We supply builders of car-body welding lines. They need a six-axis industrial robot arm, anchored to the floor, that carries a spot-welding gun or a large gripper. They buy it as a component, then add their own tool, fence and cable clips. It works three shifts among weld spatter, so it must be regreased in place. We need 1,500 a year. The control cabinet exists and stands apart.

The maker is a medium-sized machinery firm. It machines, grinds, cuts gears, welds, works sheet and tube, heat-treats, paints and assembles. Outside it can buy forgings, castings of every kind, extrusions, mouldings, sintered parts, and catalogue drives and bearings.

| Need | Target or limit |
|---|---|
| Payload | 120 kg, its centre up to 200 mm ahead of the tool face and 150 mm off its axis |
| Level reach, waist axis to tool face | at least 2,400 mm |
| Waist travel | at least 270° |
| Speed | at least 90°/s on the three main axes, 130°/s on the wrist's |
| Repeatability | ±0.5 mm |
| End stops, main axes | stop the arm from full speed with full load |
| Mass, with lifting gear and hoses | at most 2,000 kg |
| Folded for transport, with hoses | at most 2.4 × 1.6 × 2.2 m |
| Fork-truck tines | 150 × 60 mm |
| Tool face | ISO 9409-1-125-6-M10, left free |
| Services to the tool | four 10 mm water hoses, one 6 mm air hose, three valve signals |
| Motor supply | 200 V, three-phase |
| Surroundings | 5 to 45 °C, dust, spatter |
| Works cost | at most €30,000 without cabinet |

**Design reasoning**

**1. What 120 kg at full stretch asks**

The load weighs 1,177 N. Its centre lies 430 mm ahead of the bend axis and 150 mm aside, 455 mm in all, so bend and roll must each hold 1,177 × 0.455 = 536 N m.

I choose a 975 mm lower arm and a forearm of 1,315 mm, set 250 mm above the elbow. With the lower arm 20° above level, the reach is 215 + 916 + 1,339 + 230 = 2,700 mm. The lower arm also folds 70° back, which lays the forearm over the turret and keeps the transport length down.

**2. The elbow's drive stays at the shoulder**

A motor and reducer at the elbow would be simpler. But they add 86 kg there, or 86 × 9.81 × 0.916 = 770 N m on the shoulder at full lean. The shoulder would also bear the load's moment about the elbow, 1,177 × (1.339 + 0.455) = 2,110 N m.

So a crank at the shoulder drives the elbow through a parallel link. Crank and elbow lever are both 580 mm, and the link is as long as the arm. The shoulder's own drive then carries the lower arm and what hangs at the elbow, but not that moment. At the tightest corner, 21°, the peak torque puts 10,000 / (0.58 × sin 21°) = 48 kN into the link. Across its eye, (100 − 74) × 56 mm, that is about 33 MPa, low for ductile iron. A blow on the corner's buffer brings far more: 1.3 kJ over 40% of 32 mm averages about 100 kN on a 0.46 m lever, which can put 220 kN into the link and 150 MPa into its eye. Eyes and pins have to be worked out for the peak, with notches, before release.

**3. Springs take the lean**

The elbow carries 418 kg: 3,760 N m at full lean. With the lower arm and the rest I estimate 5,200 N m. The motor I want for all three main axes gives 30 × 159 × 0.85 = 4,050 N m.

- A larger motor would be a special for one axis, against the cost aim.
- A counterweight 0.7 m behind the shoulder would need about 635 kg, and break the mass limit.
- Two spring cans, one each side, weigh about 115 kg together. Each is compressed 208 mm at 43 N/mm: 8.9 kN on a 229 mm lever. The pair gives 4,090 N m.

The drive's worst case becomes about 2,000 N m, near 40° of lean.

**4. Six drives, three motor sizes**

| Axis | Must hold, N m | Motor × ratio × 0.85 | Reducer | Rated |
|---|---|---|---|---|
| J1 waist | no weight | 4,590 | 3,100 | 3,100 |
| J2 shoulder | about 2,000 | 4,050 | 4,900 | 4,000 |
| J3 elbow | 2,110 from the load | 4,050 | 4,900 | 4,000 |
| J4 roll | 536 | 656 | 1,170 | 650 |
| J5 bend | 536 | 709 | 600 | 600 |
| J6 twist | 177 | 549 | 410 | 410 |

J2 and J3 share one reducer size, again for cost. On J3, the elbow motors and an iron counterweight on the crank work against the forearm's weight. The reducers are bought cycloidal units. Most carry their link on their own bearings; the forearm runs on a crossed roller bearing good for 12,700 N m, where the load brings 1,920.

**5. Cables through the waist, motors out of the wrist**

J1's reducer is hollow, so the harness rises on the axis and only twists. An outside loop would sweep through spatter. The motor stands 153 mm behind the axis and drives through 17:85 teeth.

Two 16 kg motors at the wrist would add about 400 N m to J3. Behind the elbow they help to balance it. The price is two concentric shafts through the forearm, mitre pairs, and a gear train on each side of the wrist. An aluminium forearm grows more than a steel shaft: over 1,050 mm and 40 K, about 0.4 mm. The outer shaft's rear bearing therefore has 1.5 mm to float.

**6. Castings for shape, bar for fit**

At 1,500 a year, sand castings suit large hollow links, and patterns are cheap beside metal moulds.

- Base and counterweight: grey iron, where weight does no harm. It is brittle, so the base's stop block has thick walls and a 25 mm blend.
- Table, turret, lower arm, crank, link and elbow frame: ductile iron, because stops and drives shock them.
- Elbow housing, forearm, wrist and head: aluminium A356, because the arm carries them.
- Castings have 1° of draft and 3 mm of stock. Seats on one axis in the iron links are ground in one holding.
- Spur gears: 42CrMo4, finish-hobbed. Only the teeth are induction-hardened, so the discs need no quench and the flanks no grinding. That saves cost.
- Shafts: alloy steel, with ground seats. Hatches and brackets: laser-cut sheet.

**7. Stopping a moving tonne**

I estimate 3.5 kJ at J1 and 1.2 kJ at J2 and J3. Solid urethane takes about 6.2 J/cm³.

- J1: 90 mm across, 100 mm of urethane under a steel cap, 3.9 kJ each way.
- J2 rear and J3 upper: 80 × 80 mm, 2.5 kJ.
- Parallelogram corner, each way: 1.3 kJ.
- J2 front: 52 × 32 mm, only 0.4 kJ.

**8. Harness, hoses and forks**

Clamps squeeze the harness on both sides of each joint that it crosses, with loose sleeved runs between. Motor wires are single cores, which bear twist better than thick cables. Hoses start at a bulkhead on the base and lie in a 2.3 m loop on a fenced tray. At the tool they hang on a collar round the flange's rim, so the face stays free. Fork pockets are 188 × 88 mm inside and 890 mm long. The folded head keeps the truck's mast about 0.9 m from the centre of gravity. Pockets of 590 mm would end near that centre; these reach 0.3 m behind it, as far as tines of 1,200 mm go. Off shorter tines the robot can tip, so each pocket must be marked with 1,200 mm as the shortest that may lift it, and with the distance from the mast, as trucks of this size are usually rated at 0.5 m. These marks aren't in the model yet. The distance must read 0.95 m: with the taller corner buffers the arm folds only 62° back, so the head comes 975 × (sin 70° − sin 62°) = 55 mm forward and the centre of gravity about 17 mm. Tines of 1,200 mm then still reach 0.25 m behind it.

**Order of assembly**

1. Base, tube seal, J1 reducer, table with its cable tube, turret, J1 motor.
2. Lower arm and crank, joined on their bearing and lowered between the cheeks; then reducers, adapters and motors.
3. Link and counterweight.
4. Forearm, wrist and elbow gearbox, built aside and lowered in; the harness is laid, then the elbow is pinned.
5. Balancers, with the arm upright, where each pulls only 1.3 kN.
6. Harness clamps, covers, fork pockets, hoses; grease, zeros, brake and stop tests.

**Service**

Reducers are greased through nipples and ports. J6's old grease leaves at the tool flange's rim, above the hose collar; from a plug in the recess it would come out only with the tool off. Each elbow bearing has a nipple in its cap, reached with an angled coupler under the balancer's eye, and a plugged relief port in the arm on its other side. A hatch in the lower arm opens on its clamps; the turret's clamp is reached behind the hose plate. Two pads on the base take a fixture that resets the zeros.

**Check against the brief**

| Target | Verdict |
|---|---|
| Payload | not shown yet: at J5, the tightest, the load alone takes 536 of 600 N m. Head, hoses and the cycle's acceleration must be worked out against the 64 left, then tested; if they need more, J5 needs a larger reducer |
| Reach | met, 2,700 mm for 2,400; the larger J2 front buffer is met at 70° of lean, and 3° short of it the reach is 215 + 975 × sin 67° + 1,339 + 230 = 2,681 mm |
| Waist travel | met, 300° for 270° |
| Speed | met: 100°/s or more on main axes for 90, 150°/s or more at the wrist for 130 |
| Repeatability | to be tested |
| End stops | **missed at J2 front**: good for about 60°/s of 110; the controller must brake in the 10° before it. The others cover the estimated energy of one axis moving alone, to be tested; the corner's would not cover J2 and J3 together. J2's front must get the rear's 80 × 80 mm buffer, and each corner three times its urethane, for 3.8 kJ: together the axes bring 2 × 1.2 = 2.4 kJ, and as the arm folds both swing the load the same way, at 1.87 and 3.13 m/s, which adds 120 × 1.87 × 3.13 × cos 40° = 0.5 kJ and the forearm's own share. The taller buffers end J2 about 10° sooner and each corner about 8°; their seats, and room for them beside the link, have to be worked out |
| Mass | met: specified 1,780 kg of 2,000, which is what the links add up to, as trucks and cranes are chosen by it; to be weighed |
| Folded size | met, about 2.13 × 1.39 × 1.99 m within 2.4 × 1.6 × 2.2; with the taller corner buffers the arm folds only 62° back, which lifts the elbow by 0.12 m and makes the height about 2.11 m |
| Tines | met: 150 × 60 mm enter 188 × 88 |
| Tool face | met: six M10 on 125 mm round an 80 mm recess, with nothing on the face |
| Services | partly met: four water hoses and the air line reach the tool; the three signals end at valves on the elbow. A lead for them must run on beside the air line; its branch at the valves and its hold across the wrist have to be worked out |
| Supply | met, 200 V motors |
| Regreasing in place | met: reducers, gear rooms and elbow bearings take new grease and let the old out with the tool on |
| Surroundings, three shifts | to be tested for dust and spatter; reducer and bearing life in the welding cycle, and the motors' torque at 45 °C, have to be worked out first |
| Cost | not costed: bought parts, castings and hours must be added up against €30,000 before release; shared drives, spring balance and unground gears serve it |

Trade-offs, and what they leave open:

- J1's stop lug may take a slight set in a full-speed blow: 3.5 kJ over 40 mm averages 88 kN, which acts 54 mm out from its 56 × 40 mm root and bends it with 226 MPa, and the peak is higher. The root must be made deep enough to spring back.
- Unground wrist gears reach 10.9 m/s for moments; their tooth load there has to be worked out, and noise and wear tested.
- Heavy spots in lower arm, crank, elbow frame and counterweight may hold shrinkage voids; the first castings must be sectioned, and feeders or chills added where voids show.
- The hose loop limits J4 and J6. With the hose arm toward the forearm, J5 must stop at 110°.

To the buyer: the model that follows doesn't yet have the larger buffers, the deeper stop lug, the fork pockets' marks or the lead for the tool's signals. All four hold up its release.

design.py (build123d, millimetres) builds the pieces and their assembly, and ends with product, the parts list, where each made piece names the folder of its shop programs. Its other words: bodies: what moves as one, the first standing still; joins: how the copies of a body hold; joints: a tree, each at 0 in the pose drawn; loops: pins that close a linkage; couples: gears, screws, belts and cables; springs: their two ends; cables: drawn only; order: each copy with the way it comes from, and how far; show: about six seconds of the product at work; stands: false if it is held, hung or bolted down; mounted: what a wall, door or bench holds; yearly: how many are made in a year; spec: the ratings, loads, sizes and flows of such a product; drives: what moves each axis; tools: tool points with their payload; harnesses: wires and cables with their ends, holds and runs, cut to length; tolerances: datums, sizes and fits that matter, by piece. Part 1 of 5:

FILE: design.py
"""Six-axis industrial robot, 120 kg, with a parallel-link elbow, in its transport pose.

Each link has its own frame: x forward, y to the robot's left, z up (along the arm for the lower arm).
A casting is built as it leaves the sand; its tables of seats and holes are what is then machined.
"""

import math
from bisect import bisect
from collections import defaultdict, namedtuple
from functools import cache
from itertools import accumulate

from build123d import *


# ---------------------------------------------------------------- axes and pose
SHOULDER_X, SHOULDER_Z = 215, 1050
ARM_L = 975
CRANK_L = 580
FOREARM_Z = 250
FOREARM_L = 1315
FLANGE_L = 230
LEAN, PITCH, BEND = 70, 1, 90  # lower arm back from upright, forearm above level, head down
EAR_H, CAN_Y = 230, 298  # the balancers' lower pivots above the shoulder, and their planes
J1_STOP, J2_STOP, J2_FRONT_STOP, J3_STOP = 152, -3, 150, -24  # where buffers are met, counted from the transport pose
CLOSED, OPEN = 21, 159  # the same for the parallelogram's corner, between crank and lower arm
WEB_LOW = -214  # the crank's lower edge

DRAFT, STOCK, LEAD = 1, 3, 0.8  # pattern draft, machining stock, lead-in chamfer
SLIP, PILOT, PRESS = 0.03, 0.15, 0.04  # taken off a spigot in a bored seat, and in a milled one; added to a pressed pin
K5, N7 = 0.012, 0.02  # a bearing's interference on its journal, and in its housing
FLOAT, ROOM = 0.02, 1.5  # a floating ring's clearance in its housing, and its way along it
PITCHES = {5: 0.8, 6: 1, 8: 1.25, 10: 1.5, 12: 1.75, 16: 2, 20: 2.5}
CLEAR = {5: 5.5, 6: 6.6, 8: 9, 10: 11, 12: 13.5, 16: 17.5, 20: 22}
SINK = {6: 11, 8: 15, 10: 18, 12: 20, 16: 26}
REAM_STOCK = 0.3
CLAMP_HOLE = 8.5  # holds a casting on its machining fixture
# The shop has no boring mill. In the iron links, seats that share an axis are milled with stock from each side, then ground in one holding

# A round cut that stands on its finished floor. core: what is already open; boss: what is left standing; mouth: height of the lead-in.
Seat = namedtuple("Seat", "place d height core boss mouth", defaults=(0, 0, 0))
Flat = namedtuple("Flat", "place length width height walled", defaults=(False,))  # walled: it ends at the foot of a wall
# Holes that go down from a face. kind: "drill", "ream" or "tap"; sink: counterbore (diameter, depth); fine: the pitch, if it isn't the coarse one.
Holes = namedtuple("Holes", "place points d depth kind sink fine", defaults=("drill", (0, 0), 0))
# A turned piece along z. Steps are (diameter, z at which it ends), and a pitch if it is a thread. Grooves are (floor diameter, from, to, inside).
Turned = namedtuple("Turned", "start outside inside holes grooves eased", defaults=((), (), (), ()))
# The end at z of an outside step: a cone that falls so much over its length and leads a seal's lip on, or without a fall a radius.
Eased = namedtuple("Eased", "d z length fall", defaults=(0,))
Clip = namedtuple("Clip", "bore thickness groove width")
CLIP_40, CLIP_47, CLIP_62, CLIP_75 = Clip(40, 1.75, 42.5, 3.9), Clip(47, 1.75, 49.5, 4.4), Clip(62, 2, 65, 5.5), Clip(75, 2.5, 78, 6.6)  # DIN 472
Gear = namedtuple("Gear", "module teeth low high blank key", defaults=(None,))


def facing(x_dir, z_dir):
    return lambda x=0, y=0, z=0: Plane((x, y, z), x_dir, z_dir).location


up, down = facing((1, 0, 0), (0, 0, 1)), facing((1, 0, 0), (0, 0, -1))
right, left = facing((1, 0, 0), (0, -1, 0)), facing((1, 0, 0), (0, 1, 0))
front, rear = facing((0, 1, 0), (1, 0, 0)), facing((0, -1, 0), (-1, 0, 0))
SIDES = ((right, -1), (left, 1))
STANDING = (Align.CENTER, Align.CENTER, Align.MIN)
AXIS = [(0, 0)]
# Solid urethane takes 6.2 J a cubic centimetre, over 40% of its height. cap: a steel plate that spreads a narrow blow over the whole face.
Buffer = namedtuple("Buffer", "d height stud cap", defaults=(0,))
BUFFER = Buffer(52, 32, 10)  # J2's front stop takes 0.4 kJ, that is 60 degrees a second; the controller has 10 degrees before it to brake in
# At full speed, with payload and rotors, J1 brings 3.5 kJ, and J2 and J3 1.2 kJ each. These take 3.9, 2.5 and 1.3 kJ
WAIST_BUFFER, MAIN_BUFFER, CORNER_BUFFER = Buffer(90, 110, 12, 10), Buffer(80, 80, 12), Buffer(90, 40, 12, 8)


def polar(r, degrees):
    return r * math.cos(math.radians(degrees)), r * math.sin(math.radians(degrees))


def ring(d, count, first=0.5):
    return [polar(d / 2, 360 * (k + first) / count) for k in range(count)]


def grid(length, width):
    return [(a * length / 2, b * width / 2) for a in (-1, 1) for b in (-1, 1)]


def oblong(u0, u1, v0, v1, r=0):
    return [(u0, v0, r), (u1, v0, r), (u1, v1, r), (u0, v1, r)]


def both_ways(upper):
    return upper + [(u, -v, r) for u, v, r in upper[::-1]]


def corners(points):
    """Start, middle, end and centre of the arc at each corner (u, v, radius) of an outline, anticlockwise."""
    if sum(a[0] * b[1] - a[1] * b[0] for a, b in zip(points, points[1:] + points[:1])) < 0:
        points = points[::-1]
    arcs = []
    for before, (u, v, r), after in zip(points[-1:] + points, points, points[1:] + points[:1]):
        at = Vector(u, v)
        a, b = (Vector(*before[:2]) - at).normalized(), (Vector(*after[:2]) - at).normalized()
        half, inward = math.acos(a.dot(b)) / 2, (a + b).normalized()
        centre = at + inward * (r / math.sin(half))
        arcs.append((at + a * (r / math.tan(half)), centre - inward * r, at + b * (r / math.tan(half)), centre))
    return arcs


def outline(points):
    arcs, edges = corners(points), []
    for (start, middle, end, _), following in zip(arcs, arcs[1:] + arcs[:1]):
        if (end - start).length > 1e-6:
            edges.append(Edge.make_three_point_arc(start, middle, end))
        if (following[0] - end).length > 1e-6:
            edges.append(Edge.make_line(end, following[0]))
    return Face(Wire(edges))


def disc(r, u=0, v=0):
    return Face(Wire.make_circle(r, Plane((u, v, 0))))


def drafted(shape, low, high, edge=0, parting=0):
    """An outline drawn out along z to both sides of the parting, with draft and rounded edges."""
    face, halves = shape if isinstance(shape, Face) else outline(shape), []
    for reach in (high - parting, low - parting):
        if reach:
            half = Solid.extrude_taper(face, (0, 0, abs(reach)), DRAFT)
            if edge:
                half = half.fillet(edge, half.faces().sort_by(Axis.Z)[-1].edges())
            halves.append(half if reach > 0 else half.mirror(Plane.XY))
    return Pos(0, 0, parting) * (halves[0].fuse(halves[1]) if halves[1:] else halves[0])


def slab(shape, y0, y1, edge=0, parting=0):
    """The same across the robot, for an outline in x and z."""
    return right() * drafted(shape, -y1, -y0, edge, -parting)


def rod(place, d, low, high):
    return place * Solid.make_cylinder(d / 2, high - low, Plane((0, 0, low)))


def block(x0, x1, y0, y1, z0, z1):
    return Solid.make_box(x1 - x0, y1 - y0, z1 - z0, Plane((x0, y0, z0)))


def half_section(points):
    """A face in the x-z plane from corners (radius, z), each with its rounding if it has one."""
    return Plane.XZ * outline([(*p, 0)[:3] for p in points])


def spun(points):
    return Solid.revolve(half_section(points), 360, Axis.Z)


def dimple(place, d, depth, corner=3):
    return place * spun([(0, -depth), (d / 2, -depth, corner), (d / 2 + 0.15 * (depth + 10), 10), (0, 10)])


def pitch_of(holes):
    return holes.fine or PITCHES.get(holes.d, 0)


def drill_depth(holes):
    return holes.depth + {"tap": 3 * pitch_of(holes), "ream": 0.6, "drill": 0}[holes.kind]


def port(place, depth, points=AXIS):
    """For a taper plug DIN 906 M10 x 1."""
    return Holes(place, points, 10, depth, "tap", fine=1)


def pin_holes(place, points):
    return Holes(place, points, 8, 13, "ream")


def alloy_seat(d):
    """A bearing's seat in aluminium: it is still tight at 70 C."""
    return d - round(0.00065 * d, 2)


def clip_groove(clip, z, way):
    """It begins at z, the face of the ring that the circlip holds, and reaches up or down from there."""
    return clip.groove, *sorted((z, z + way * (clip.thickness + 0.1))), True


def cutters(table):
    """The room of each seat, flat and hole of a table."""
    out = []
    for cut in table:
        if isinstance(cut, Flat):
            out.append(cut.place * block(-cut.length / 2, cut.length / 2, -cut.width / 2, cut.width / 2, 0, cut.height))
        elif isinstance(cut, Seat):
            r, b, m, h = cut.d / 2, cut.boss / 2, cut.mouth, cut.height
            wall = [(r, 0), (r, m - LEAD), (r + LEAD, m), (r + LEAD, h)] if m and not b else [(r, 0), (r, h)]
            island = [(b - LEAD, h), (b - LEAD, m), (b, m - LEAD), (b, 0)] if m and b else [(b, h), (b, 0)]
            out.append(cut.place * spun(wall + island))
        else:
            r, deep, (sink_d, sunk) = cut.d / 2, drill_depth(cut), cut.sink
            core = r - {"tap": pitch_of(cut), "ream": REAM_STOCK, "drill": 0}[cut.kind] / 2
            mouth = [(0, 0.5), (sink_d / 2, 0.5), (sink_d / 2, -sunk), (r, -sunk)] if sunk else [(0, 0.5), (r, 0.5)]
            sized = [(r, -cut.depth), (core, -cut.depth)] if cut.kind != "drill" else []
            hole = spun(mouth + sized + [(core, -deep), (0, -deep - 0.6 * core)])
            out += [cut.place * Pos(*point) * hole for point in cut.points]
    return out


def contour(start, steps, inward=False, eased=()):
    """Corners (radius, z) along a row of turned steps, with a chamfer at both ends and on each outer shoulder."""
    way, points, z = -1 if inward else 1, [], start
    for k, (d, end, *pitch) in enumerate(steps):
        for at, other, along in ((z, k - 1, 1), (end, k + 1, -1)):
            drop = (not inward) * (d - steps[other][0]) / 2 if 0 <= other < len(steps) else d
            edge = 0.7 * pitch[0] if pitch else 0.5
            length, fall = next((ease[2:] for ease in eased if ease[:2] == (d, at)), (edge, edge))
            broken = [(d / 2 - way * fall, at), (d / 2, at + along * length)][::along] if fall else [(d / 2, at, length)]
            points += broken if drop > edge and d else [(d / 2, at)]
        z = end
    return [p for k, p in enumerate(points) if k in (0, len(points) - 1) or not points[k - 1][0] == p[0] == points[k + 1][0]]


def turned(piece):
    outer = contour(piece.start, piece.outside, eased=piece.eased)
    inner = contour(piece.start, piece.inside, True) if piece.inside else [(0, piece.start), (0, outer[-1][1])]
    return half_section(outer + inner[::-1])


def section(z, x0, x1, y0, y1, power):
    """A full, rounded section at height z. Both halves lean in from y = 0, the parting."""
    x, half, edges = (x0 + x1) / 2, (x1 - x0) / 2, []
    for reach in (y1, y0):
        lean = math.tan(math.radians(1.5 * DRAFT)) * abs(reach)
        turns = [k * math.pi / 400 for k in range(401)]
        rise = [abs(math.sin(t)) ** (2 / power) if 0 < k < 400 else 0 for k, t in enumerate(turns)]
        fine = [Vector(x + (half - lean * r) * math.copysign(abs(math.cos(t)) ** (2 / power), math.cos(t)), reach * r, z) for t, r in zip(turns, rise)]
        run = [0, *accumulate((b - a).length for a, b in zip(fine, fine[1:]))]
        spots = [(bisect(run, s := run[-1] * k / 16) - 1, s) for k in range(1, 16)]
        points = [fine[0], *(fine[i] + (fine[i + 1] - fine[i]) * ((s - run[i]) / (run[i + 1] - run[i])) for i, s in spots), fine[-1]]
        ways = [Vector(-lean, way * reach, 0).normalized() * (run[-1] / 16) for way in (1, -1)]
        edges.append(Edge.make_spline(points, ways, parameters=list(range(17)), scale=False))
    return Wire(edges)


def lofted(rows, wall=0, count=18):
    """A smooth body along z through rows (z, x0, x1, y0, y1, fullness); with a wall, the room inside it."""
    rates = [[(v - u) / (b[0] - a[0]) for u, v in zip(a, b)] for a, b in zip(rows, rows[1:])]
    slopes = [rates[0], *([2 * p * q / (p + q) if p * q > 0 else 0 for p, q in zip(a, b)] for a, b in zip(rates, rates[1:])), rates[-1]]
    wires = []
    for i in range(count):
        z = rows[0][0] + i * (rows[-1][0] - rows[0][0]) / (count - 1)
        k = min(bisect([r[0] for r in rows], z), len(rows) - 1) - 1
        h = rows[k + 1][0] - rows[k][0]
        t = (z - rows[k][0]) / h
        _, x0, x1, y0, y1, power = [(1 + 2 * t) * (1 - t) ** 2 * a + t * (1 - t) ** 2 * h * p + t * t * (3 - 2 * t) * b + t * t * (t - 1) * h * q
                                    for a, b, p, q in zip(rows[k], rows[k + 1], slopes[k], slopes[k + 1])]
        wires.append(section(z, x0 + wall, x1 - wall, y0 + wall, y1 - wall, power))
    return Solid.make_loft(wires)


# At both sides of each joint a rubber-lined clamp DIN 3016 squeezes the harness. It is screwed to a pad, on a bar that is cast across the hollow
Grip = namedtuple("Grip", "d place tap")
GRIP_W, GRIP_RIM, GRIP_TAB, GRIP_REACH = 20, 3, 2, 14
BAR_D, PAD_W, PAD_T, DRIVER_HOLE, HARNESS_Y = 18, 24, 20, 16, -19


def grip(d, x, y, z, heading, roll=0, turn=0):
    """The harness heads so many degrees above x. The clamp is rolled about it, and turned to bring its tab to the other side."""
    place = Pos(x, y, z) * Rot(0, -heading, 0)
    return Grip(d, place, Holes(place * Rot(roll, 0, turn) * Pos(0, d / 2 + GRIP_REACH, -d / 2 - GRIP_RIM), AXIS, 8, PAD_T + 3, "tap"))


def grip_bar(grip):
    span = grip.d + 2 * GRIP_REACH
    x, _, z = (grip.tap.place * Pos(0, -span, -PAD_T / 2)).position
    pad = outline(oblong(-PAD_W / 2, PAD_W / 2, -span - PAD_W / 2, PAD_W / 2, 8))
    return [rod(right(x, 0, z), BAR_D, -300, 300), grip.tap.place * Solid.extrude(pad, (0, 0, -PAD_T))]


# ---------------------------------------------------------------- bought drives: their mounting sizes
# A cycloidal reducer along z, output on top. The case's flange stands on z = 0; its spigot reaches back below and nose above it.
# pins: the hole for the pin that clocks the link on the output; tail: diameter and length of what the carrier stands out behind the case.
Reducer = namedtuple("Reducer", "ratio d flange spigot back nose out_d top bolt bolts out_bolt out_bolts pins bore kg tail", defaults=((0, 0),))
J1_RV = Reducer(36, 490, 45, 420, 40, 20, 380, 80, 16, ring(455, 16), 16, [polar(165, a) for a in range(-140, 141, 20)], [(0, 165)], 130, 85)
MAIN_RV = Reducer(159, 325, 25, 284, 8, 70, 245, 105, 12, ring(304, 16), 16, ring(180, 12), [(-90, 0)], 56, 57, (214, 24.5))  # the RV-500N size, 137.5 long
J4_RV = Reducer(36.75, 252, 20, 200, 80, -2, 176, 20, 8, ring(236, 16, 0), 12, ring(128, 12), [(0, 64)], 68, 21)
J5_RV = Reducer(41, 190, 16, 160, 4, 28, 124, 62, 8, ring(175, 12), 10, ring(88, 10), [(48, 0)], 48, 8.9)
J6_RV = Reducer(41, 160, 28, 132, 20, 8, 104, 44, 6, ring(146, 12), 8, ring(62, 10, 0)[1:], [(31, 0)], 32, 6.3)
HUB_WAY = 112  # where the grease leaves a main reducer's output
# A servo motor along z: its face on z = 0, the shaft above. Sockets lie toward -y.
Motor = namedtuple("Motor", "frame length cap cap_d spigot bolt bolts shaft_d shaft_l key end_screw kg")
KEY_5, KEY_8, KEY_10, LOW_KEY_10 = (5, 2.3, 3), (8, 3.3, 4), (10, 3.3, 5), (10, 2.4, 3.7)  # DIN 6885: width, depth in the hub and in the shaft
MAIN_MOTOR = Motor(174, 355, 50, 174, 114.3, 12, ring(200, 4), 35, 79, KEY_10, 10, 29)
WRIST_MOTOR = Motor(130, 355, 40, 116, 110, 8, ring(145, 4), 24, 56, KEY_8, 8, 16)
ROLL_MOTOR = WRIST_MOTOR._replace(length=250, kg=12)

# ---------------------------------------------------------------- base
BASE_H, FOOT_H, SOLE_Z, BASE_R, BASE_WALL = 200, 45, 4, 258, 18
BASE_FRONT, BASE_REAR = 268, -520
FOOT = both_ways([(284, 305, 40), (120, 305, 40), (30, 272, 100), (-270, 218, 60), (-350, 305, 40), (-535, 305, 40)])
SOLES = [(x, side * 260) for x in (206, -440) for side in (-1, 1)]
STOP_R, STOP_BACK, STOP_Z, STOP_TOP = 380, 23 + WAIST_BUFFER.height, 295, 342  # the stop block's flanks stand square to the lug that meets them
STOP_BLOCK = both_ways([*((*tuple(Vector(r, STOP_BACK).rotate(Axis.Z, J1_STOP))[:2], 14) for r in (318, 440)), (-480, 89, 16)])
# Grey iron is brittle, so the stop block has thick walls, and a wide blend on a roof that is thicker under its whole foot
STOP_CORE, STOP_BLEND, STOP_ROOF_X, STOP_ROOF_Z = both_ways([(-376, 14, 16), (-450, 53, 16)]), 25, -340, 164
ROOF_RIB = [(-122, 180, 0), (-58, STOP_ROOF_Z, 0), (58, STOP_ROOF_Z, 0), (122, 180, 0)]  # carries the thick roof on to the drum
DATUMS = [(228, -168), (228, 168)]  # the mastering fixture is pinned to these pads, and its gauges meet the tool flange
BASE_GRIP = grip(38, -290, 0, 58, 0, roll=90)
# A floor closes J1's grease room under the reducer. The cable tube passes it in a lip seal, which so runs only at J1's own speed
FLOOR_LOW, FLOOR_TOP, TUBE_SEAL, TUBE_SEAL_Z = 136, 150, (85, 110, 12), 156
J1_DRAIN = port(Rot(0, 0, 112.5) * front(255.5, 0, FLOOR_TOP + 6), 52)  # the old grease leaves here
TRAY_TAPS = Holes(up(z=STOP_TOP), [(-435, -25), (-435, 25)], 8, BASE_WALL + 3, "tap")
BASE_CLAMPS = [(-315, -212), (-315, 212), (100, 268), (100, -268)]
SOCKET_FACE = Pos(BASE_REAR, 0, SOLE_Z) * Rot(0, DRAFT, 0) * rear(z=112)
SOCKET_PLATE_BOLTS = grid(250, 110)
STOP_FACES = [Rot(0, 0, -side * J1_STOP) * Pos(STOP_R, -side * STOP_BACK, SOLE_Z) * Rot(side * DRAFT, 0, 0) * face(z=STOP_Z - SOLE_Z) for face, side in SIDES]
EYE_BOLTS = Holes(up(z=FOOT_H), SOLES, 20, FOOT_H + 5, "tap")
STAND_BOLTS = Holes(up(z=FOOT_H), [(-255, -205), (-205, -205)], 8, 18, "tap")
EARTH_TAP = Holes(up(-280, 125, 196), [(0, 0)], 6, BASE_WALL + 3, "tap")
BULKHEAD_TAPS = Holes(up(-474, 138, 196), [(-17, 0), (17, 0)], 8, BASE_WALL + 3, "tap")
SIDE_PAD_X, SIDE_PAD_Y = -290, 184
SIDE_PAD_TAPS = Holes(Pos(SIDE_PAD_X, SIDE_PAD_Y, SOLE_Z) * Rot(DRAFT, 0, 0) * left(z=118), grid(40, 80), 8, 14, "tap")
BASE_SEATS = [*(Flat(down(x, y), 160, 96, STOCK + 0.5) for x, y in SOLES),
              Seat(up(z=BASE_H), 2 * BASE_R, STOCK + 1, J1_RV.spigot - 10), *(Seat(up(x, y, BASE_H), 42, STOCK + 1) for x, y in DATUMS),
              Seat(up(z=BASE_H - 43), J1_RV.spigot, 44, J1_RV.spigot - 2 * STOCK, mouth=43),
              Seat(up(z=TUBE_SEAL_Z), 146, STOCK + 1, 100), Seat(up(z=TUBE_SEAL_Z - TUBE_SEAL[2]), TUBE_SEAL[1], TUBE_SEAL[2] + 1, 92, mouth=TUBE_SEAL[2])]
BASE_HOLES = [Holes(up(z=FOOT_H), BASE_CLAMPS, CLAMP_HOLE, FOOT_H),
              Holes(up(z=FOOT_H), [(x + dx, y) for x, y in SOLES for dx in (-42, 42)], 24, FOOT_H + 5),  # for M20 anchors
              Holes(up(z=BASE_H), J1_RV.bolts, 16, 28, "tap"), EYE_BOLTS, STAND_BOLTS, EARTH_TAP, BULKHEAD_TAPS, Holes(up(z=BASE_H), DATUMS, 12, 28, "ream"),
              Holes(SOCKET_FACE, SOCKET_PLATE_BOLTS, 8, 22, "tap"), SIDE_PAD_TAPS, J1_DRAIN, TRAY_TAPS,
              Holes(BASE_GRIP.tap.place * Pos(0, 0, 191), AXIS, DRIVER_HOLE, BASE_WALL + 3), BASE_GRIP.tap,
              *(Holes(face, AXIS, WAIST_BUFFER.stud, 28, "tap") for face in STOP_FACES)]


@cache
def base_casting():
    w = BASE_WALL
    with BuildPart() as skin:
        add(drafted(disc(BASE_R), SOLE_Z, BASE_H + STOCK, 4, SOLE_Z))
        add(drafted(oblong(60, BASE_FRONT, -205, 205, 22), SOLE_Z, 192, 10, SOLE_Z))
        add(drafted(oblong(BASE_REAR, -100, -170, 170, 22), SOLE_Z, 196, 10, SOLE_Z))
        add(drafted(FOOT, SOLE_Z, FOOT_H, 5, SOLE_Z))
        fillet(skin.edges(Select.NEW), 3)
        add(drafted(STOP_BLOCK, SOLE_Z, STOP_TOP, 6, SOLE_Z))
        fillet(skin.edges(Select.NEW), STOP_BLEND)
        add(drafted(oblong(SIDE_PAD_X - 35, SIDE_PAD_X + 35, 156, SIDE_PAD_Y, 8), SOLE_Z, 180, 3, SOLE_Z))
        add([drafted(disc(19, x, y), 180, BASE_H + STOCK, 0, 180) for x, y in DATUMS])
        add([drafted(oblong(x - 72, x + 72, y - 40, y + 40, 30), -STOCK, SOLE_Z, 0, SOLE_Z) for x, y in SOLES])
    with BuildPart() as room:
        bore = J1_RV.spigot / 2 - STOCK
        seat, lip, hub = TUBE_SEAL[1] / 2 - STOCK, TUBE_SEAL_Z - TUBE_SEAL[2] + STOCK, TUBE_SEAL_Z + STOCK
        revolve(half_section([(0, -40), (236, -40), (240, SOLE_Z), (237, FLOOR_LOW, 20), (49, FLOOR_LOW), (49, lip), (seat, lip), (seat, hub), (68, hub), (70, FLOOR_TOP, 3),
                              (bore, FLOOR_TOP, 3), (bore, BASE_H + STOCK), (bore - 4, 240), (0, 240)]), Axis.Z)
        add(drafted(oblong(BASE_REAR + w, -120, w - 170, 170 - w, 14), -30, 196 - w, 8, SOLE_Z)
            - [rod(up(), 2 * BASE_R - 10, FLOOR_LOW, 220), block(BASE_REAR, STOP_ROOF_X, -170, 170, STOP_ROOF_Z, BASE_H),
               Solid.extrude(front(STOP_ROOF_X) * outline(ROOF_RIB), (-STOP_ROOF_X, 0, 0))])
        add(drafted(STOP_CORE, SOLE_Z, STOP_TOP - w, 8, SOLE_Z))
        extrude(SOCKET_FACE * outline(oblong(-108, 108, -45, 45, 12)), -30)
        extrude(Pos(BASE_FRONT, 0, SOLE_Z) * Rot(0, -DRAFT, 0) * front(z=100) * outline(oblong(-32, 32, -28, 28, 8)), -50)
        add([drafted([(248, s * 100, 9), (248, s * 186, 12), (172, s * 186, 9)], -30, 174, 4, SOLE_Z) for s in (-1, 1)])
        add(grip_bar(BASE_GRIP), mode=Mode.SUBTRACT)
    return skin.part, room.part


def machined(casting, seats, holes):
    skin, room = casting
    with BuildPart() as piece:
        add(skin)
        add(room, mode=Mode.SUBTRACT)
        add(cutters(seats), mode=Mode.SUBTRACT)
        add(cutters(holes), mode=Mode.SUBTRACT)
    return piece.part


def make_base():
    return machined(base_casting(), BASE_SEATS, BASE_HOLES)


# ---------------------------------------------------------------- turntable
TABLE_R, TABLE_LOW, TABLE_TOP, DOME_Z = 312, 275, 303, 337
TABLE_SEAT = BASE_H + J1_RV.top
J1_MOTOR_X, J1_MOTOR_Z = -153, 430
TURRET_BOLTS, TURRET_DOWELS = ring(568, 16), ring(568, 2)
TABLE_CLAMPS = [(0, -230), (0, 230), (230, 0)]
CABLE_TUBE_D = 88
TABLE_BOLTS = Holes(up(z=DOME_Z - 2), J1_RV.out_bolts, CLEAR[16], 62)
TABLE_PIN = pin_holes(down(z=TABLE_SEAT), [(x, -y) for x, y in J1_RV.pins])
WELL_FACE = Pos(J1_MOTOR_X - 89, 0, TABLE_LOW) * Rot(0, DRAFT, 0)
TABLE_NIPPLE, TABLE_VENT = Holes(WELL_FACE * rear(z=75), AXIS, 6, 31, "tap"), port(WELL_FACE * rear(z=105), 31)  # grease in, air out
RIM_TAPS = [Holes(Rot(0, 0, angle) * front(TABLE_R, 0, TABLE_LOW + 12), AXIS, 6, 10, "tap") for angle in range(45, 316, 15)]  # for the dogs of a zone switch
TABLE_SEATS = [Seat(down(z=TABLE_SEAT), J1_RV.out_d, 6, 262, mouth=5),
               Seat(down(z=DOME_Z + 1), CABLE_TUBE_D, 18, CABLE_TUBE_D - 8, mouth=17),
               Seat(up(z=TABLE_TOP), 610, STOCK + 1, boss=536),
               *(Seat(up(x, y, DOME_Z - 2), 30, 3) for x, y in J1_RV.out_bolts),
               Seat(up(J1_MOTOR_X, 0, J1_MOTOR_Z), 240, STOCK + 1, 100),
               Seat(up(J1_MOTOR_X, 0, J1_MOTOR_Z - 8), MAIN_MOTOR.spigot, 9, 104, mouth=8)]
TABLE_HOLES = [Holes(up(z=TABLE_TOP - 2), TABLE_CLAMPS, CLAMP_HOLE, 30), TABLE_BOLTS, TABLE_NIPPLE, TABLE_VENT, TABLE_PIN,
               Holes(up(z=TABLE_TOP), TURRET_BOLTS, 16, 32, "tap"), Holes(up(z=TABLE_TOP), TURRET_DOWELS, 12, 30, "ream"),
               Holes(up(J1_MOTOR_X, 0, J1_MOTOR_Z), MAIN_MOTOR.bolts, 12, 26, "tap"), *RIM_TAPS]


@cache
def table_casting():
    low, top = TABLE_LOW, TABLE_TOP
    with BuildPart() as skin:
        revolve(half_section([(0, low), (TABLE_R, low), (TABLE_R - 1, top - 1, 4), (304, top - 1), (303, top + STOCK), (270, top + STOCK), (269, top - 2),
                              (196, top - 2, 8), (192, DOME_Z, 6), (0, DOME_Z)]), Axis.Z)
        add(drafted(oblong(J1_MOTOR_X - 89, J1_MOTOR_X + 89, -89, 89, 24), low, J1_MOTOR_Z + STOCK, 0, low))
        add(drafted(both_ways([(280, 95, 5), (326, 85, 10)]), low, top - 3, 4, low))
        add(drafted(both_ways([(306, 60, 6), (326, 60, 6), (326, 28, 10), (408, 28, 8)]), low, low + 40, 4, low))  # the stop lug
    with BuildPart() as room:
        revolve(half_section([(0, low - 30), (134, low - 30), (137, low), (136, DOME_Z - 16, 3), (41, DOME_Z - 16), (40, DOME_Z + 25), (0, DOME_Z + 25)]), Axis.Z)
        add(Pos(J1_MOTOR_X, 0) * spun([(0, TABLE_SEAT + 5), (33, TABLE_SEAT + 5), (33, 292), (60, 305), (60, 390), (54, 405), (53, J1_MOTOR_Z + 30), (0, J1_MOTOR_Z + 30)]))
    return skin.part, room.part


def make_table():
    return machined(table_casting(), TABLE_SEATS, TABLE_HOLES)


# ---------------------------------------------------------------- turret
TURRET_R, TURRET_FLANGE, TURRET_WALL = 302, 330, 15
CHEEK_IN, CHEEK_OUT, CHEEK_R = 142, 232, 204
REDUCER_Y, EAR_Y, PAD_Y, COVER_Y = 175, 250, 275, 236
COLUMN = [(425, -20, 290, -170, 170, 3), (470, -48, 338, -200, 200, 3.8), (570, -52, 346, -205, 205, 4), (680, -52, 366, -209, 209, 4.2),
          (790, -50, 420, -215, 215, 4.6), (850, -35, 448, -221, 221, 5), (940, 2, 421, -229, 229, 6.6)]
CHEEKS = [(SHOULDER_Z + z, SHOULDER_X - x, SHOULDER_X + x, -CHEEK_OUT, CHEEK_OUT, 7) for x, z in (polar(CHEEK_R, a) for a in (0, 15, 30, 45, 60, 70))]
DRUM = [(238, TURRET_FLANGE, 10), (228, 625, 50), (150, 690, 40), (0, 690)]
THROAT = [(485, 815, 5), (485, 1400, 20), (-110, 1400, 20), (-110, 815, 5), (280, 815, 60), (345, 884, 12), (385, 890, 12)]
BUFFER_FACE = Pos(417, 0, 865) * Rot(0, math.degrees(math.atan2(3, 4)), 0)
CRANK_ROOM, CRANK_FOOT_X, CRANK_FOOT_Y = 36, -460, 135  # room for the crank's overrun, and where its foot meets the buffer
CRANK_AT_STOP = Pos(SHOULDER_X, 0, SHOULDER_Z) * Rot(0, J3_STOP - PITCH, 0) * Pos(0, 0, WEB_LOW - CRANK_ROOM)
CRANK_BUFFER = CRANK_AT_STOP * up(CRANK_FOOT_X, CRANK_FOOT_Y, CRANK_ROOM - MAIN_BUFFER.height)
ARM_BACK, ARM_PAD_Y, ARM_PAD_Z = -130, -88, 178  # the lower arm's rear face, and its buffer's place there
ARM_AT_STOP = Pos(SHOULDER_X, 0, SHOULDER_Z) * Rot(0, J2_STOP - LEAN, 0) * Pos(ARM_BACK - MAIN_BUFFER.height, 0, ARM_PAD_Z)
# That buffer lands on a ledge, which stands on the column's rear wall and leans on the right cheek
LEDGE = [(0, -46, 5), (0, 44, 4), (-22, 44, 10), (-100, 6, 5), (-93, -20, 5), (-26, -46, 10)]
EAR = [(-95, 150, 12), (95, 150, 12), (42, EAR_H + 54, 46), (-42, EAR_H + 54, 46)]
FORK_PAD = [(172, 42, 12), (226, 50, 14), (210, 120, 60), (168, 174, 14), (122, 142, 12)]
FORK_BOLTS = [(160, 142), (200, 70)]
PLATE_X, PLATE_Z, PLATE_BOLTS = 196, 745, grid(100, 140)
HATCH_X, HATCH_Z, HATCH_BOLTS = 42, 650, grid(140, 170)
BOSS_X, BOSS_Z = 245, 478
TURRET_GRIP = grip(40, 142, HARNESS_Y, 700, 84, roll=90, turn=180)  # reached through the window behind the hose plate
TURRET_CLAMPS, CHEEK_CLAMPS = ring(544, 8)[1:-1], ring(310, 8, 0)
EAR_PIN_D, EAR_T = 40, 50
CONDUIT_BOLTS = [(0, -42), (0, 42)]


def shoulder_face(face, y, x=0, z=0):
    return face(SHOULDER_X + x, y, SHOULDER_Z + z)


TURRET_FOOT = Holes(up(z=TURRET_FLANGE), TURRET_BOLTS, CLEAR[16], 32)
TURRET_SEATS = [Seat(down(z=TABLE_TOP), 2 * TURRET_R + 4, STOCK + 1, 520)]
TURRET_HOLES = [Holes(down(z=TABLE_TOP + 7), TURRET_CLAMPS, CLAMP_HOLE, 22),
                *(Holes(face(BOSS_X, side * 214, BOSS_Z), [(0, 0)], CLAMP_HOLE, 60) for face, side in SIDES),
                *(Holes(face(PLATE_X, side * COVER_Y, PLATE_Z), PLATE_BOLTS, 8, 54, "tap") for face, side in SIDES),
                *(Holes(shoulder_face(face, side * (REDUCER_Y - 9)), CHEEK_CLAMPS, CLAMP_HOLE, 27) for face, side in SIDES),
                Holes(right(HATCH_X, -COVER_Y, HATCH_Z), HATCH_BOLTS, 8, 16, "tap"),
                TURRET_FOOT, Holes(up(z=TURRET_FLANGE), TURRET_DOWELS, 12, 30, "ream"), TURRET_GRIP.tap,
                Holes(BUFFER_FACE, AXIS, BUFFER.stud, 34, "tap"), Holes(CRANK_BUFFER, AXIS, MAIN_BUFFER.stud, 32, "tap")]
for face, side in SIDES:
    TURRET_SEATS += [*(Seat(shoulder_face(face, side * PAD_Y, way * 178, 106), 146, STOCK + 1) for way in (-1, 1)),
                     Seat(shoulder_face(face, side * EAR_Y, 0, EAR_H), 88, STOCK + 1),
                     Seat(shoulder_face(face, side * (EAR_Y - EAR_T - 1), 0, EAR_H), EAR_PIN_D, EAR_T + 2, 30, mouth=EAR_T + 1),
                     Seat(shoulder_face(face, side * REDUCER_Y), MAIN_RV.d + 3, STOCK + 1, MAIN_RV.spigot - 12),
                     Seat(shoulder_face(face, side * (CHEEK_IN - 1)), MAIN_RV.spigot, 35, MAIN_RV.spigot - 9, mouth=34)]
    TURRET_HOLES += [Holes(shoulder_face(face, side * REDUCER_Y), MAIN_RV.bolts, 12, 37, "tap"),
                     Holes(shoulder_face(face, side * PAD_Y), [(way * x, -side * z) for x, z in FORK_BOLTS for way in (-1, 1)], 16, 28, "tap")]


@cache
def turret_casting():
    w, shoulder = TURRET_WALL, Pos(SHOULDER_X, 0, SHOULDER_Z)
    with BuildPart() as skin:
        revolve(half_section([(0, TABLE_TOP + 3), (262, TABLE_TOP + 3), (264, TABLE_TOP - STOCK), (TURRET_R, TABLE_TOP - STOCK), (TURRET_R, TURRET_FLANGE, 4), *DRUM]), Axis.Z)
        add(lofted(COLUMN + CHEEKS, count=32))
        pads = [slab([(way * x, z, r) for x, z, r in FORK_PAD], -PAD_Y - STOCK, PAD_Y + STOCK) for way in (-1, 1)]
        for boss in (slab(EAR, -EAR_Y - STOCK, EAR_Y + STOCK, 6), *pads):
            add(shoulder * boss)
            fillet(skin.edges(Select.NEW), 10)
        add(ARM_AT_STOP * slab(LEDGE, -CHEEK_IN - 12, 0, 3))
        add(slab(oblong(PLATE_X - 68, PLATE_X + 68, PLATE_Z - 88, PLATE_Z + 88, 16), -COVER_Y, COVER_Y, 3))
        add(slab(oblong(HATCH_X - 90, HATCH_X + 100, HATCH_Z - 105, HATCH_Z + 105, 16), -COVER_Y, 0, 3))
        add(slab(oblong(BOSS_X - 48, BOSS_X + 48, BOSS_Z - 34, BOSS_Z + 34, 14), -214, 214, 6))
        add([slab(oblong(BOSS_X + 16, BOSS_X + 40, BOSS_Z - 45, BOSS_Z + 16, 5), *sorted((side * 207, side * 220)), 2, side * 220) for _, side in SIDES], mode=Mode.SUBTRACT)  # a notch in each boss
        add([dimple(shoulder_face(face, side * 280), 336, 280 - REDUCER_Y - STOCK) for face, side in SIDES], mode=Mode.SUBTRACT)
        add([dimple(down(x, y, TABLE_TOP), 22, 7, 0) for x, y in TURRET_CLAMPS], mode=Mode.SUBTRACT)
        add([dimple(shoulder_face(face, side * REDUCER_Y, x, z), 18, 9, 0) for x, z in CHEEK_CLAMPS for face, side in SIDES], mode=Mode.SUBTRACT)
    with BuildPart() as room:
        revolve(half_section([(0, 250), (238 - w, 250), (238 - w, TURRET_FLANGE), (228 - w, 618, 40), (145, 690 - w, 30), (0, 690 - w)]), Axis.Z)
        add(lofted([(445, -30, 305, -180, 180, 3.3), (485, -48, 338, -200, 200, 3.8), *COLUMN[2:-1]], w))
        add(slab(oblong(42, 390, 830, 1010, 32), -198, 198, 26))
        add(rod(shoulder_face(right, 0), 376, -300, 300) - block(0, 500, w - CHEEK_IN, CHEEK_IN - w, 800, 1300), mode=Mode.SUBTRACT)
        add(slab([(470, 800, 5), (470, 1030, 5), (300, 1030, 5), (300, 815, 5), (364, 878, 20)], -160, 160), mode=Mode.SUBTRACT)
        add(block(-300, -52 + w, -300, 100 + w, 425 - w, 720), mode=Mode.SUBTRACT)
        add(CRANK_BUFFER * block(-110, 66, -30, 120, -28, 0), mode=Mode.SUBTRACT)  # a shelf from wall to wall bears the crank's buffer
        add([slab(THROAT, -CHEEK_IN, CHEEK_IN), rod(BUFFER_FACE, 58, 0, 20)])
        add(ARM_AT_STOP * (slab(LEDGE, -CHEEK_IN - 12, 0, 3) - block(-120, 50, ARM_PAD_Y + 46, 10, -80, 80)), mode=Mode.SUBTRACT)
        add(slab(oblong(100, 330, SHOULDER_Z + CHEEK_R - 2, 1380, 10), EAR_T - EAR_Y, 0))
        add(slab(oblong(110, 325, SHOULDER_Z + EAR_H + 36, 1370, 6), 0, EAR_Y - EAR_T - 1))
        add(slab(oblong(105, SHOULDER_X + 33, SHOULDER_Z + CHEEK_R - 1, 1375, 10), 0, EAR_Y - EAR_T))  # room for the left ear pin's nut
        extrude(front(SHOULDER_X + 28) * outline(oblong(158, 184, SHOULDER_Z + 212, SHOULDER_Z + 256, 6)), 58)  # the slot in the left ear
        add(slab(oblong(-300, -54, 425, 830, 14), -270, 100))  # the J1 motor's bay
        add(slab(oblong(-256, -54, 260, 470, 8), -100, 100))
        add(slab(disc(20.5, SHOULDER_X, SHOULDER_Z + EAR_H), -290, 290))
        add(slab(oblong(-100, 45, 650, 840, 14), 0, CHEEK_IN - 2) - block(-120, 60, -1, 68, 600, 900))  # the crank dips in here
        add(CRANK_AT_STOP * slab([(-625, 0, 14), (-400, 0, 14), (-385, 70, 14), (-560, 140, 14)], 0, CHEEK_IN - 1))
        add(rod(CRANK_BUFFER, MAIN_BUFFER.d + 28, 0, 130))  # room for it to bulge
        add(rod(CRANK_BUFFER, MAIN_BUFFER.d + 4, -28, 0), mode=Mode.SUBTRACT)
        add(slab(disc(MAIN_RV.spigot / 2 - 1, SHOULDER_X, SHOULDER_Z), -210, 210))
        add(slab(oblong(PLATE_X - 44, PLATE_X + 44, PLATE_Z - 68, PLATE_Z + 73, 12), -270, 270))
        add(slab(oblong(HATCH_X - 60, HATCH_X + 60, HATCH_Z - 76, HATCH_Z + 16, 20), -270, 0))
        add(grip_bar(TURRET_GRIP), mode=Mode.SUBTRACT)
    return skin.part, room.part


def make_turret():
    return machined(turret_casting(), TURRET_SEATS, TURRET_HOLES)


# ---------------------------------------------------------------- lower arm
ARM_WALL, HUB_R, HUB_Y = 13, 160, 136
HUB_FLOOR, HUB_SEAT, HUB_BACK = 101, REDUCER_Y + MAIN_RV.flange - MAIN_RV.top, 68  # the reducers reach into the hubs, whose plates close their grease rooms
FORK_IN, FORK_OUT, V_RING_R = 128, 186, 150
ARM = [(-40, -150, 176, -131, 120, 5), (40, -150, 183, -131, 120, 5), (150, -132, 170, -131, 122, 5), (290, -120, 164, -134, 130, 4.6),
       (450, -114, 170, -156, 156, 4.2), (620, -108, 166, -176, 176, 4.2), (780, -100, 146, -182, 182, 4.6), (900, -90, 112, -181, 181, 5), (ARM_L, -84, 84, -179, 179, 5)]
ARM_THROAT = [(220, 830, 10), (220, 1110, 10), (-160, 1110, 10), (-160, 330, 5), (28, 868, 50)]
# The lug's face lies flat on the turret's front buffer at the stop.
LUG_FACE = Rot(0, LEAN - J2_FRONT_STOP, 0) * Pos(-SHOULDER_X, 0, -SHOULDER_Z) * BUFFER_FACE * Pos(0, 0, BUFFER.height)
ARM_LUG = [*((*tuple((LUG_FACE * Pos(x)).position)[::2], 12) for x in (-95, 44)), (150, 305, 12)]
ARM_GRIPS = [grip(25, 0, HARNESS_Y, 270, 90), grip(25, 45, 0, 450, 90)]
ARM_EARTH_TAP = Holes(ARM_GRIPS[0].tap.place * Pos(0, 38), AXIS, 6, PAD_T + 3, "tap")  # the arm carries no motor, so it has an earth wire of its own
ARM_HATCH_FACE, ARM_HATCH_BOLTS = rear(ARM_BACK, 20, 296), grid(100, 136)  # the clamps and the earth screw go in here
CORNER_Y, LEVER_BOSS_D = -58, 100
CHEEK_STOP = Pos(-542, CORNER_Y, 45) * Rot(0, 39, 0)  # the flat on the crank's nose
# Buffers on the arm's back: for the turret's ledge, for the crank as the parallelogram closes, and for the elbow lever's boss as it opens
ARM_BUFFERS = [(MAIN_BUFFER, rear(ARM_BACK, ARM_PAD_Y, ARM_PAD_Z)), (CORNER_BUFFER, Rot(0, 90 - CLOSED, 0) * CHEEK_STOP * down(-12, 0, CORNER_BUFFER.height)),
               (CORNER_BUFFER, rear(LEVER_BOSS_D / 2 + CORNER_BUFFER.height - polar(CRANK_L, OPEN)[1], CORNER_Y, ARM_L + polar(CRANK_L, OPEN)[0] - 6))]
ARM_CLAMPS = [(20, 380), (70, 680)]
ELBOW_BORE, ELBOW_CAP_BOLTS = 110, ring(130, 6)
# Old grease leaves each elbow bearing here, from the room between it and its seal
ELBOW_OUTLETS = port(front(91, 0, ARM_L), 12, [(-FORK_IN - 18, 0), (FORK_IN + 18, 0)])
ELBOW_WAYS = Holes(ELBOW_OUTLETS.place, ELBOW_OUTLETS.points, 6, 40)
CROSS_BEARING, CROSS_Y = (220, 270, 24), 41  # 61844 between the two hubs; its outer ring floats in the crank
ARM_HUB, CRANK_HUB = right(y=-HUB_SEAT) * Rot(0, 0, -90), left(y=HUB_SEAT)
ARM_OUTLET, CRANK_OUTLET = (port(hub * front(r, 0, -14), 12) for hub, r in ((ARM_HUB, 178), (CRANK_HUB, 160.5)))


def hub_seat(hub):
    return Seat(hub, MAIN_RV.out_d, 7, 136, mouth=HUB_FLOOR - HUB_SEAT)


def hub_holes(hub, outlet):
    """Screws, dowel, and the way by which grease that has passed the reducer comes out at the hub's rim."""
    reach = (outlet.place.position - (hub * Pos(HUB_WAY, 0, -14)).position).length
    return [Holes(hub, MAIN_RV.out_bolts, 16, 32, "tap"), pin_holes(hub, MAIN_RV.pins), Holes(hub, [(HUB_WAY, 0)], 10, 18), outlet, Holes(outlet.place, AXIS, 8.5, round(reach - 2, 1))]


def hub_recess(hub):
    floor = HUB_FLOOR - HUB_SEAT
    return hub * spun([(0, -2), (69, -2), (72, STOCK), (117, STOCK), (118, floor), (145, floor, 3), (146.5, 55), (0, 55)])


ARM_SEATS = [hub_seat(ARM_HUB),
             Seat(right(0, -FORK_OUT, ARM_L), 190, STOCK + 1, 96),
             Seat(right(0, 1 - FORK_IN, ARM_L), ELBOW_BORE - N7, 60, 100, mouth=59),
             Seat(left(y=CROSS_Y + 23), 250, STOCK + 2, 180),
             Seat(left(y=CROSS_Y), 252, 24, boss=CROSS_BEARING[0] + K5, mouth=23),
             Seat(left(0, FORK_OUT, ARM_L), 190, STOCK + 1, 96),
             Seat(left(0, FORK_IN - 1, ARM_L), ELBOW_BORE - N7, 60, 100, mouth=59)]
ARM_HOLES = [ELBOW_OUTLETS, ELBOW_WAYS, *(Holes(face(y=side * 185), [(x, -side * z) for x, z in ARM_CLAMPS], CLAMP_HOLE, 62) for face, side in SIDES),
             *hub_holes(ARM_HUB, ARM_OUTLET), *(Holes(face, AXIS, size.stud, 21, "tap") for size, face in ARM_BUFFERS), Holes(ARM_HATCH_FACE, ARM_HATCH_BOLTS, 6, 15, "tap"),
             Holes(ARM_GRIPS[1].tap.place * Pos(0, 0, 175), AXIS, DRIVER_HOLE, 20), *(grip.tap for grip in ARM_GRIPS), ARM_EARTH_TAP,
             *(Holes(face(0, side * FORK_OUT, ARM_L), ELBOW_CAP_BOLTS, 8, 20, "tap") for face, side in SIDES)]


@cache
def lower_arm_casting():
    w, bosses = ARM_WALL, [rod(face, size.d + 1, -32 if size.cap else -46, 0) for size, face in ARM_BUFFERS]
    with BuildPart() as skin:
        add(lofted(ARM))
        add(slab(ARM_LUG, -42, 42, 9))
        fillet(skin.edges(Select.NEW), 10)
        add([rod(left(), 2 * HUB_R + 10, CROSS_Y - 12, 200), block(-200, -80, CROSS_Y - 12, 200, -60, 126)], mode=Mode.SUBTRACT)
        add(left() * spun([(0, -HUB_Y), (176, -HUB_Y, 10), (179, -48, 5), (HUB_R, -48, 4), (HUB_R, CROSS_Y - 8), (V_RING_R, CROSS_Y - 8),
                           (V_RING_R - 0.1, CROSS_Y - 3), (119, CROSS_Y - 3), (117, CROSS_Y + 26), (0, CROSS_Y + 26)]))
        add(slab(disc(94, 0, ARM_L), -FORK_OUT - STOCK, FORK_OUT + STOCK, 12))
        add(bosses)
        extrude(ARM_HATCH_FACE * outline(oblong(-59, 59, -81, 81, 10)), -24)
        add(hub_recess(ARM_HUB), mode=Mode.SUBTRACT)
    with BuildPart() as room:
        add(lofted(ARM[1:-1], w))
        add([rod(left(), 356, 16, 200), rod(right(), 324, HUB_BACK, 200), block(-200, -70, 16, 200, 0, 140)], mode=Mode.SUBTRACT)
        extrude(right() * outline([(-160, 290, 0), (56, 908, 0), (-160, 908, 0)]), 200, both=True, mode=Mode.SUBTRACT)
        add([block(-200, 200, y, y + w, 800, 950) for y in (FORK_IN, -FORK_IN - w)], mode=Mode.SUBTRACT)
        add([*(part for grip in ARM_GRIPS for part in grip_bar(grip)), rod(ARM_EARTH_TAP.place, PAD_W, -PAD_T, 0)], mode=Mode.SUBTRACT)
        add(left() * spun([(0, -HUB_BACK), (140, -HUB_BACK, 10), (140, 14, 10), (95, 14), (92, 110), (0, 110)]))
        add(slab([(0, 10, 5), (-215, -22, 5), (-215, -215, 60), (215, -215, 60), (215, -48, 5), (150, -48, 5), (150, -14, 5)], -42, 4))  # the harness swings in this slot
        add(slab(ARM_THROAT, -FORK_IN, FORK_IN))
        add(slab(disc(54, 0, ARM_L), -220, 220))
        add(bosses, mode=Mode.SUBTRACT)
        extrude(ARM_HATCH_FACE * outline(oblong(-44, 44, -66, 66, 30)), -45)
    return skin.part, room.part


def make_lower_arm():
    return machined(lower_arm_casting(), ARM_SEATS, ARM_HOLES)


# ---------------------------------------------------------------- crank, counterweight and link
WEB_IN, WEB_OUT, WEB_FACE, CRANK_PARTING, CRANK_END = 95, 130, 135, 112, -690
LINK_GAP, LINK_PIN_D, LINK_PIN_BOLTS = 36, 50, ring(78, 4)
CRANK_WEB = [(4, -154, 20), (-40, -50, 20), (-160, -94, 120), (-478, -12, 40), (-545, 66, 40), (CRANK_END - 8, 70, 8), (CRANK_END - 8, -128, 8), (-625, WEB_LOW, 20), (-125, WEB_LOW, 160)]
# The link pulls beside the web, so ribs along both edges make a channel of the neck: outline, and the x at which each has fallen to the web
CRANK_RIBS = [([(-90, -74, 8), (-160, -96, 120), (-478, -14, 40), (-545, 20, 8), (-556, -20, 8), (-160, -126, 150), (-90, -104, 8)], -1000),
              ([(-20, -162, 8), (-125, WEB_LOW + 2, 160), (-330, WEB_LOW + 2, 8), (-330, WEB_LOW + 32, 8), (-132, WEB_LOW + 32, 130), (-34, -134, 8)], -320)]
CRANK_CHEEK = [(-497, 8, 30), (-568, 66, 20), (CRANK_END - 10, 66, 12), (CRANK_END - 10, -124, 12), (-612, -124, 14)]
CRANK_CLAMPS = [(-130, -146), (-250, -146), (-440, -78), (-520, -150)]
WEIGHT_BOLTS, WEIGHT_DOWELS = ([(-y, z) for y in (-60, 114) for z in zs] for zs in ((-84, 40), (-22,)))

CRANK_SEATS = [hub_seat(CRANK_HUB), Flat(left(CRANK_END - 12, 88, -30), 24, 220, 48), Flat(right(CRANK_END - 12, -30, -30), 24, 220, 56),
               Seat(left(-CRANK_L, WEB_OUT), 104, WEB_FACE - WEB_OUT + 1, 38),
               Seat(left(-CRANK_L, 69), LINK_PIN_D, 62, 40, mouth=61),
               Seat(right(y=CROSS_Y), 2 * HUB_R + 4, STOCK + 1, 244),
               Seat(right(y=CROSS_Y + 24 + ROOM), CROSS_BEARING[1] + SLIP, 25 + ROOM, 236, mouth=24 + ROOM),
               Seat(right(-CRANK_L, 1 - LINK_GAP), LINK_PIN_D, 51, 36, mouth=50)]
CRANK_HOLES = [Holes(right(y=WEB_IN), CRANK_CLAMPS, CLAMP_HOLE, 44),
               *hub_holes(CRANK_HUB, CRANK_OUTLET), Holes(left(-CRANK_L, WEB_OUT), LINK_PIN_BOLTS, 8, 18, "tap"),
               Holes(rear(CRANK_END), WEIGHT_BOLTS, 16, 34, "tap"), Holes(rear(CRANK_END), WEIGHT_DOWELS, 12, 20, "ream")]


@cache
def crank_casting():
    with BuildPart() as skin:
        add(slab(CRANK_CHEEK, -85, CRANK_PARTING, 6, CRANK_PARTING))
        extrude(right(y=WEB_IN + 2) * outline(oblong(-720, -480, -72, 100, 10)), WEB_IN + 2 + LINK_GAP, mode=Mode.SUBTRACT)
        add(slab(CRANK_WEB, WEB_IN, WEB_FACE, 6, CRANK_PARTING))
        for shape, end in CRANK_RIBS:
            fall = Plane((end, WEB_IN, 0), z_dir=(WEB_IN - CROSS_Y, -170 - end, 0))
            add(slab(shape, CROSS_Y + 1, CRANK_PARTING, 5, CRANK_PARTING).split(fall))
        add(slab(disc(54, -CRANK_L), 70, CRANK_PARTING, 3, CRANK_PARTING))
        add(slab(oblong(CRANK_FOOT_X - 60, CRANK_FOOT_X + 60, WEB_LOW, WEB_LOW + 30), CRANK_PARTING, 200, 0, CRANK_PARTING)
            & rod(up(CRANK_FOOT_X, CRANK_FOOT_Y - 2), MAIN_BUFFER.d + 6, -300, 0))
        add(slab(disc(HUB_R + 1), CROSS_Y - STOCK, HUB_Y, 4, CRANK_PARTING))
        add([block(-750, CRANK_END - STOCK, -100, 150, -200, 100), block(-750, CRANK_END + 2, -34, 92, -200, 100)], mode=Mode.SUBTRACT)
        add(slab(oblong(-465, -345, -180, -100, 14), WEB_IN - 1, WEB_IN + 8, 6, WEB_IN - 1), mode=Mode.SUBTRACT)
        add([hub_recess(CRANK_HUB), dimple(right(y=CROSS_Y), 240, HUB_BACK - CROSS_Y)], mode=Mode.SUBTRACT)
    with BuildPart() as room:
        add(slab(disc(22, -CRANK_L), -115, 165, 0, CRANK_PARTING))
    return skin.part, room.part


def make_crank():
    return machined(crank_casting(), CRANK_SEATS, CRANK_HOLES)


WEIGHT_Y, WEIGHT_SLOT = 265, (-104, 142)
WEIGHT = [(-842, 156, 40), (-740, 164, 150), (-562, 100, 24), (-552, -56, 24), (-644, -200, 18), (-696, -136, 20), (-815, -70, 60), (-842, 30, 150)]
WEIGHT_CREASE = ((-812, 90), (-573, -67))  # from here the flanks slope in, under the cans
WEIGHT_SLOPE = 43
WEIGHT_TAPS = [(-812, 36), (-800, -24), (-648, -156)]
# Cored slots keep its walls under 60: the rear and the front corner of each in plan, and its z
WEIGHT_GILLS = [((-812, 228), (-606, 138), 72, 100), ((-812, 242), (-596, 196), 0, 18), ((-792, 232), (-596, 232), -60, -46), ((-680, 232), (-624, 232), -128, -114)]
WEIGHT_SCREWS = Holes(rear(CRANK_END - 72), WEIGHT_BOLTS, CLEAR[16], 76)
WEIGHT_PADS = [(-86, -40), (94, 136)]  # milled, where it meets the crank
WEIGHT_SEATS = [*(Flat(front(CRANK_END, (y0 + y1) / 2, -22), y1 - y0 + 2, 176, STOCK + 1) for y0, y1 in WEIGHT_PADS),
                *(Seat(WEIGHT_SCREWS.place * Pos(*point), 28, STOCK + 1) for point in WEIGHT_BOLTS)]
WEIGHT_HOLES = [WEIGHT_SCREWS, Holes(front(CRANK_END), [(-u, z) for u, z in WEIGHT_DOWELS], 12, 20, "ream"),
                Holes(up(-780, 0, 159.5), [(0, -110), (0, 110)], 16, 30, "tap"),  # for lifting eyes
                *(Holes(face(y=side * WEIGHT_Y), [(x, -side * z) for x, z in WEIGHT_TAPS], 10, 14, "tap") for face, side in SIDES)]


@cache
def counterweight_casting():
    (x0, z0), (x1, z1) = WEIGHT_CREASE
    rise = Vector(z0 - z1, 0, x1 - x0).normalized() * math.tan(math.radians(WEIGHT_SLOPE))
    with BuildPart() as skin:
        add(slab(WEIGHT, -WEIGHT_Y, 0))
        split(bisect_by=Plane((x0, -WEIGHT_Y, z0), z_dir=rise + Vector(0, -1, 0)), keep=Keep.BOTTOM)
        flank = [edge for face in skin.faces() if face.normal_at().Y < -0.5 for edge in face.edges()]
        fillet([edge for edge in skin.edges() if edge in flank], 13)
        add(dimple(right(-738, -WEIGHT_Y, -14), 44, 18), mode=Mode.SUBTRACT)
        mirror(about=Plane.XZ)
        add([rod(WEIGHT_SCREWS.place * Pos(*point), 32, STOCK, 100) for point in WEIGHT_SCREWS.points], mode=Mode.SUBTRACT)
        extrude(left(y=100) * outline(oblong(-640, -500, -60, 60, 58)), 200, taper=-DRAFT, mode=Mode.SUBTRACT)  # the link pin's cap lies in this scoop
    with BuildPart() as room:
        add(slab(oblong(-720, -520, -240, 210, 10), *WEIGHT_SLOT) - block(-750, CRANK_END - 2, -200, 200, -300, 300))
        add([block(-750, CRANK_END + STOCK, y0, y1, -108, 64) for y0, y1 in WEIGHT_PADS], mode=Mode.SUBTRACT)
        add(slab([(-680, -4, 5), (-680, 205, 5), (-885, 205, 10), (-885, 70, 5), (-795, 38, 3), (-795, 9, 3), (-716, 9, 5)], -LINK_GAP - 2, LINK_GAP + 2))
        for (x0, y0), (x1, y1), z0, z1 in WEIGHT_GILLS:
            extrude(Pos(0, 0, z0) * outline(both_ways([(x0, y0, 10), (x1, y1, 10)])), z1 - z0)
    return skin.part, room.part
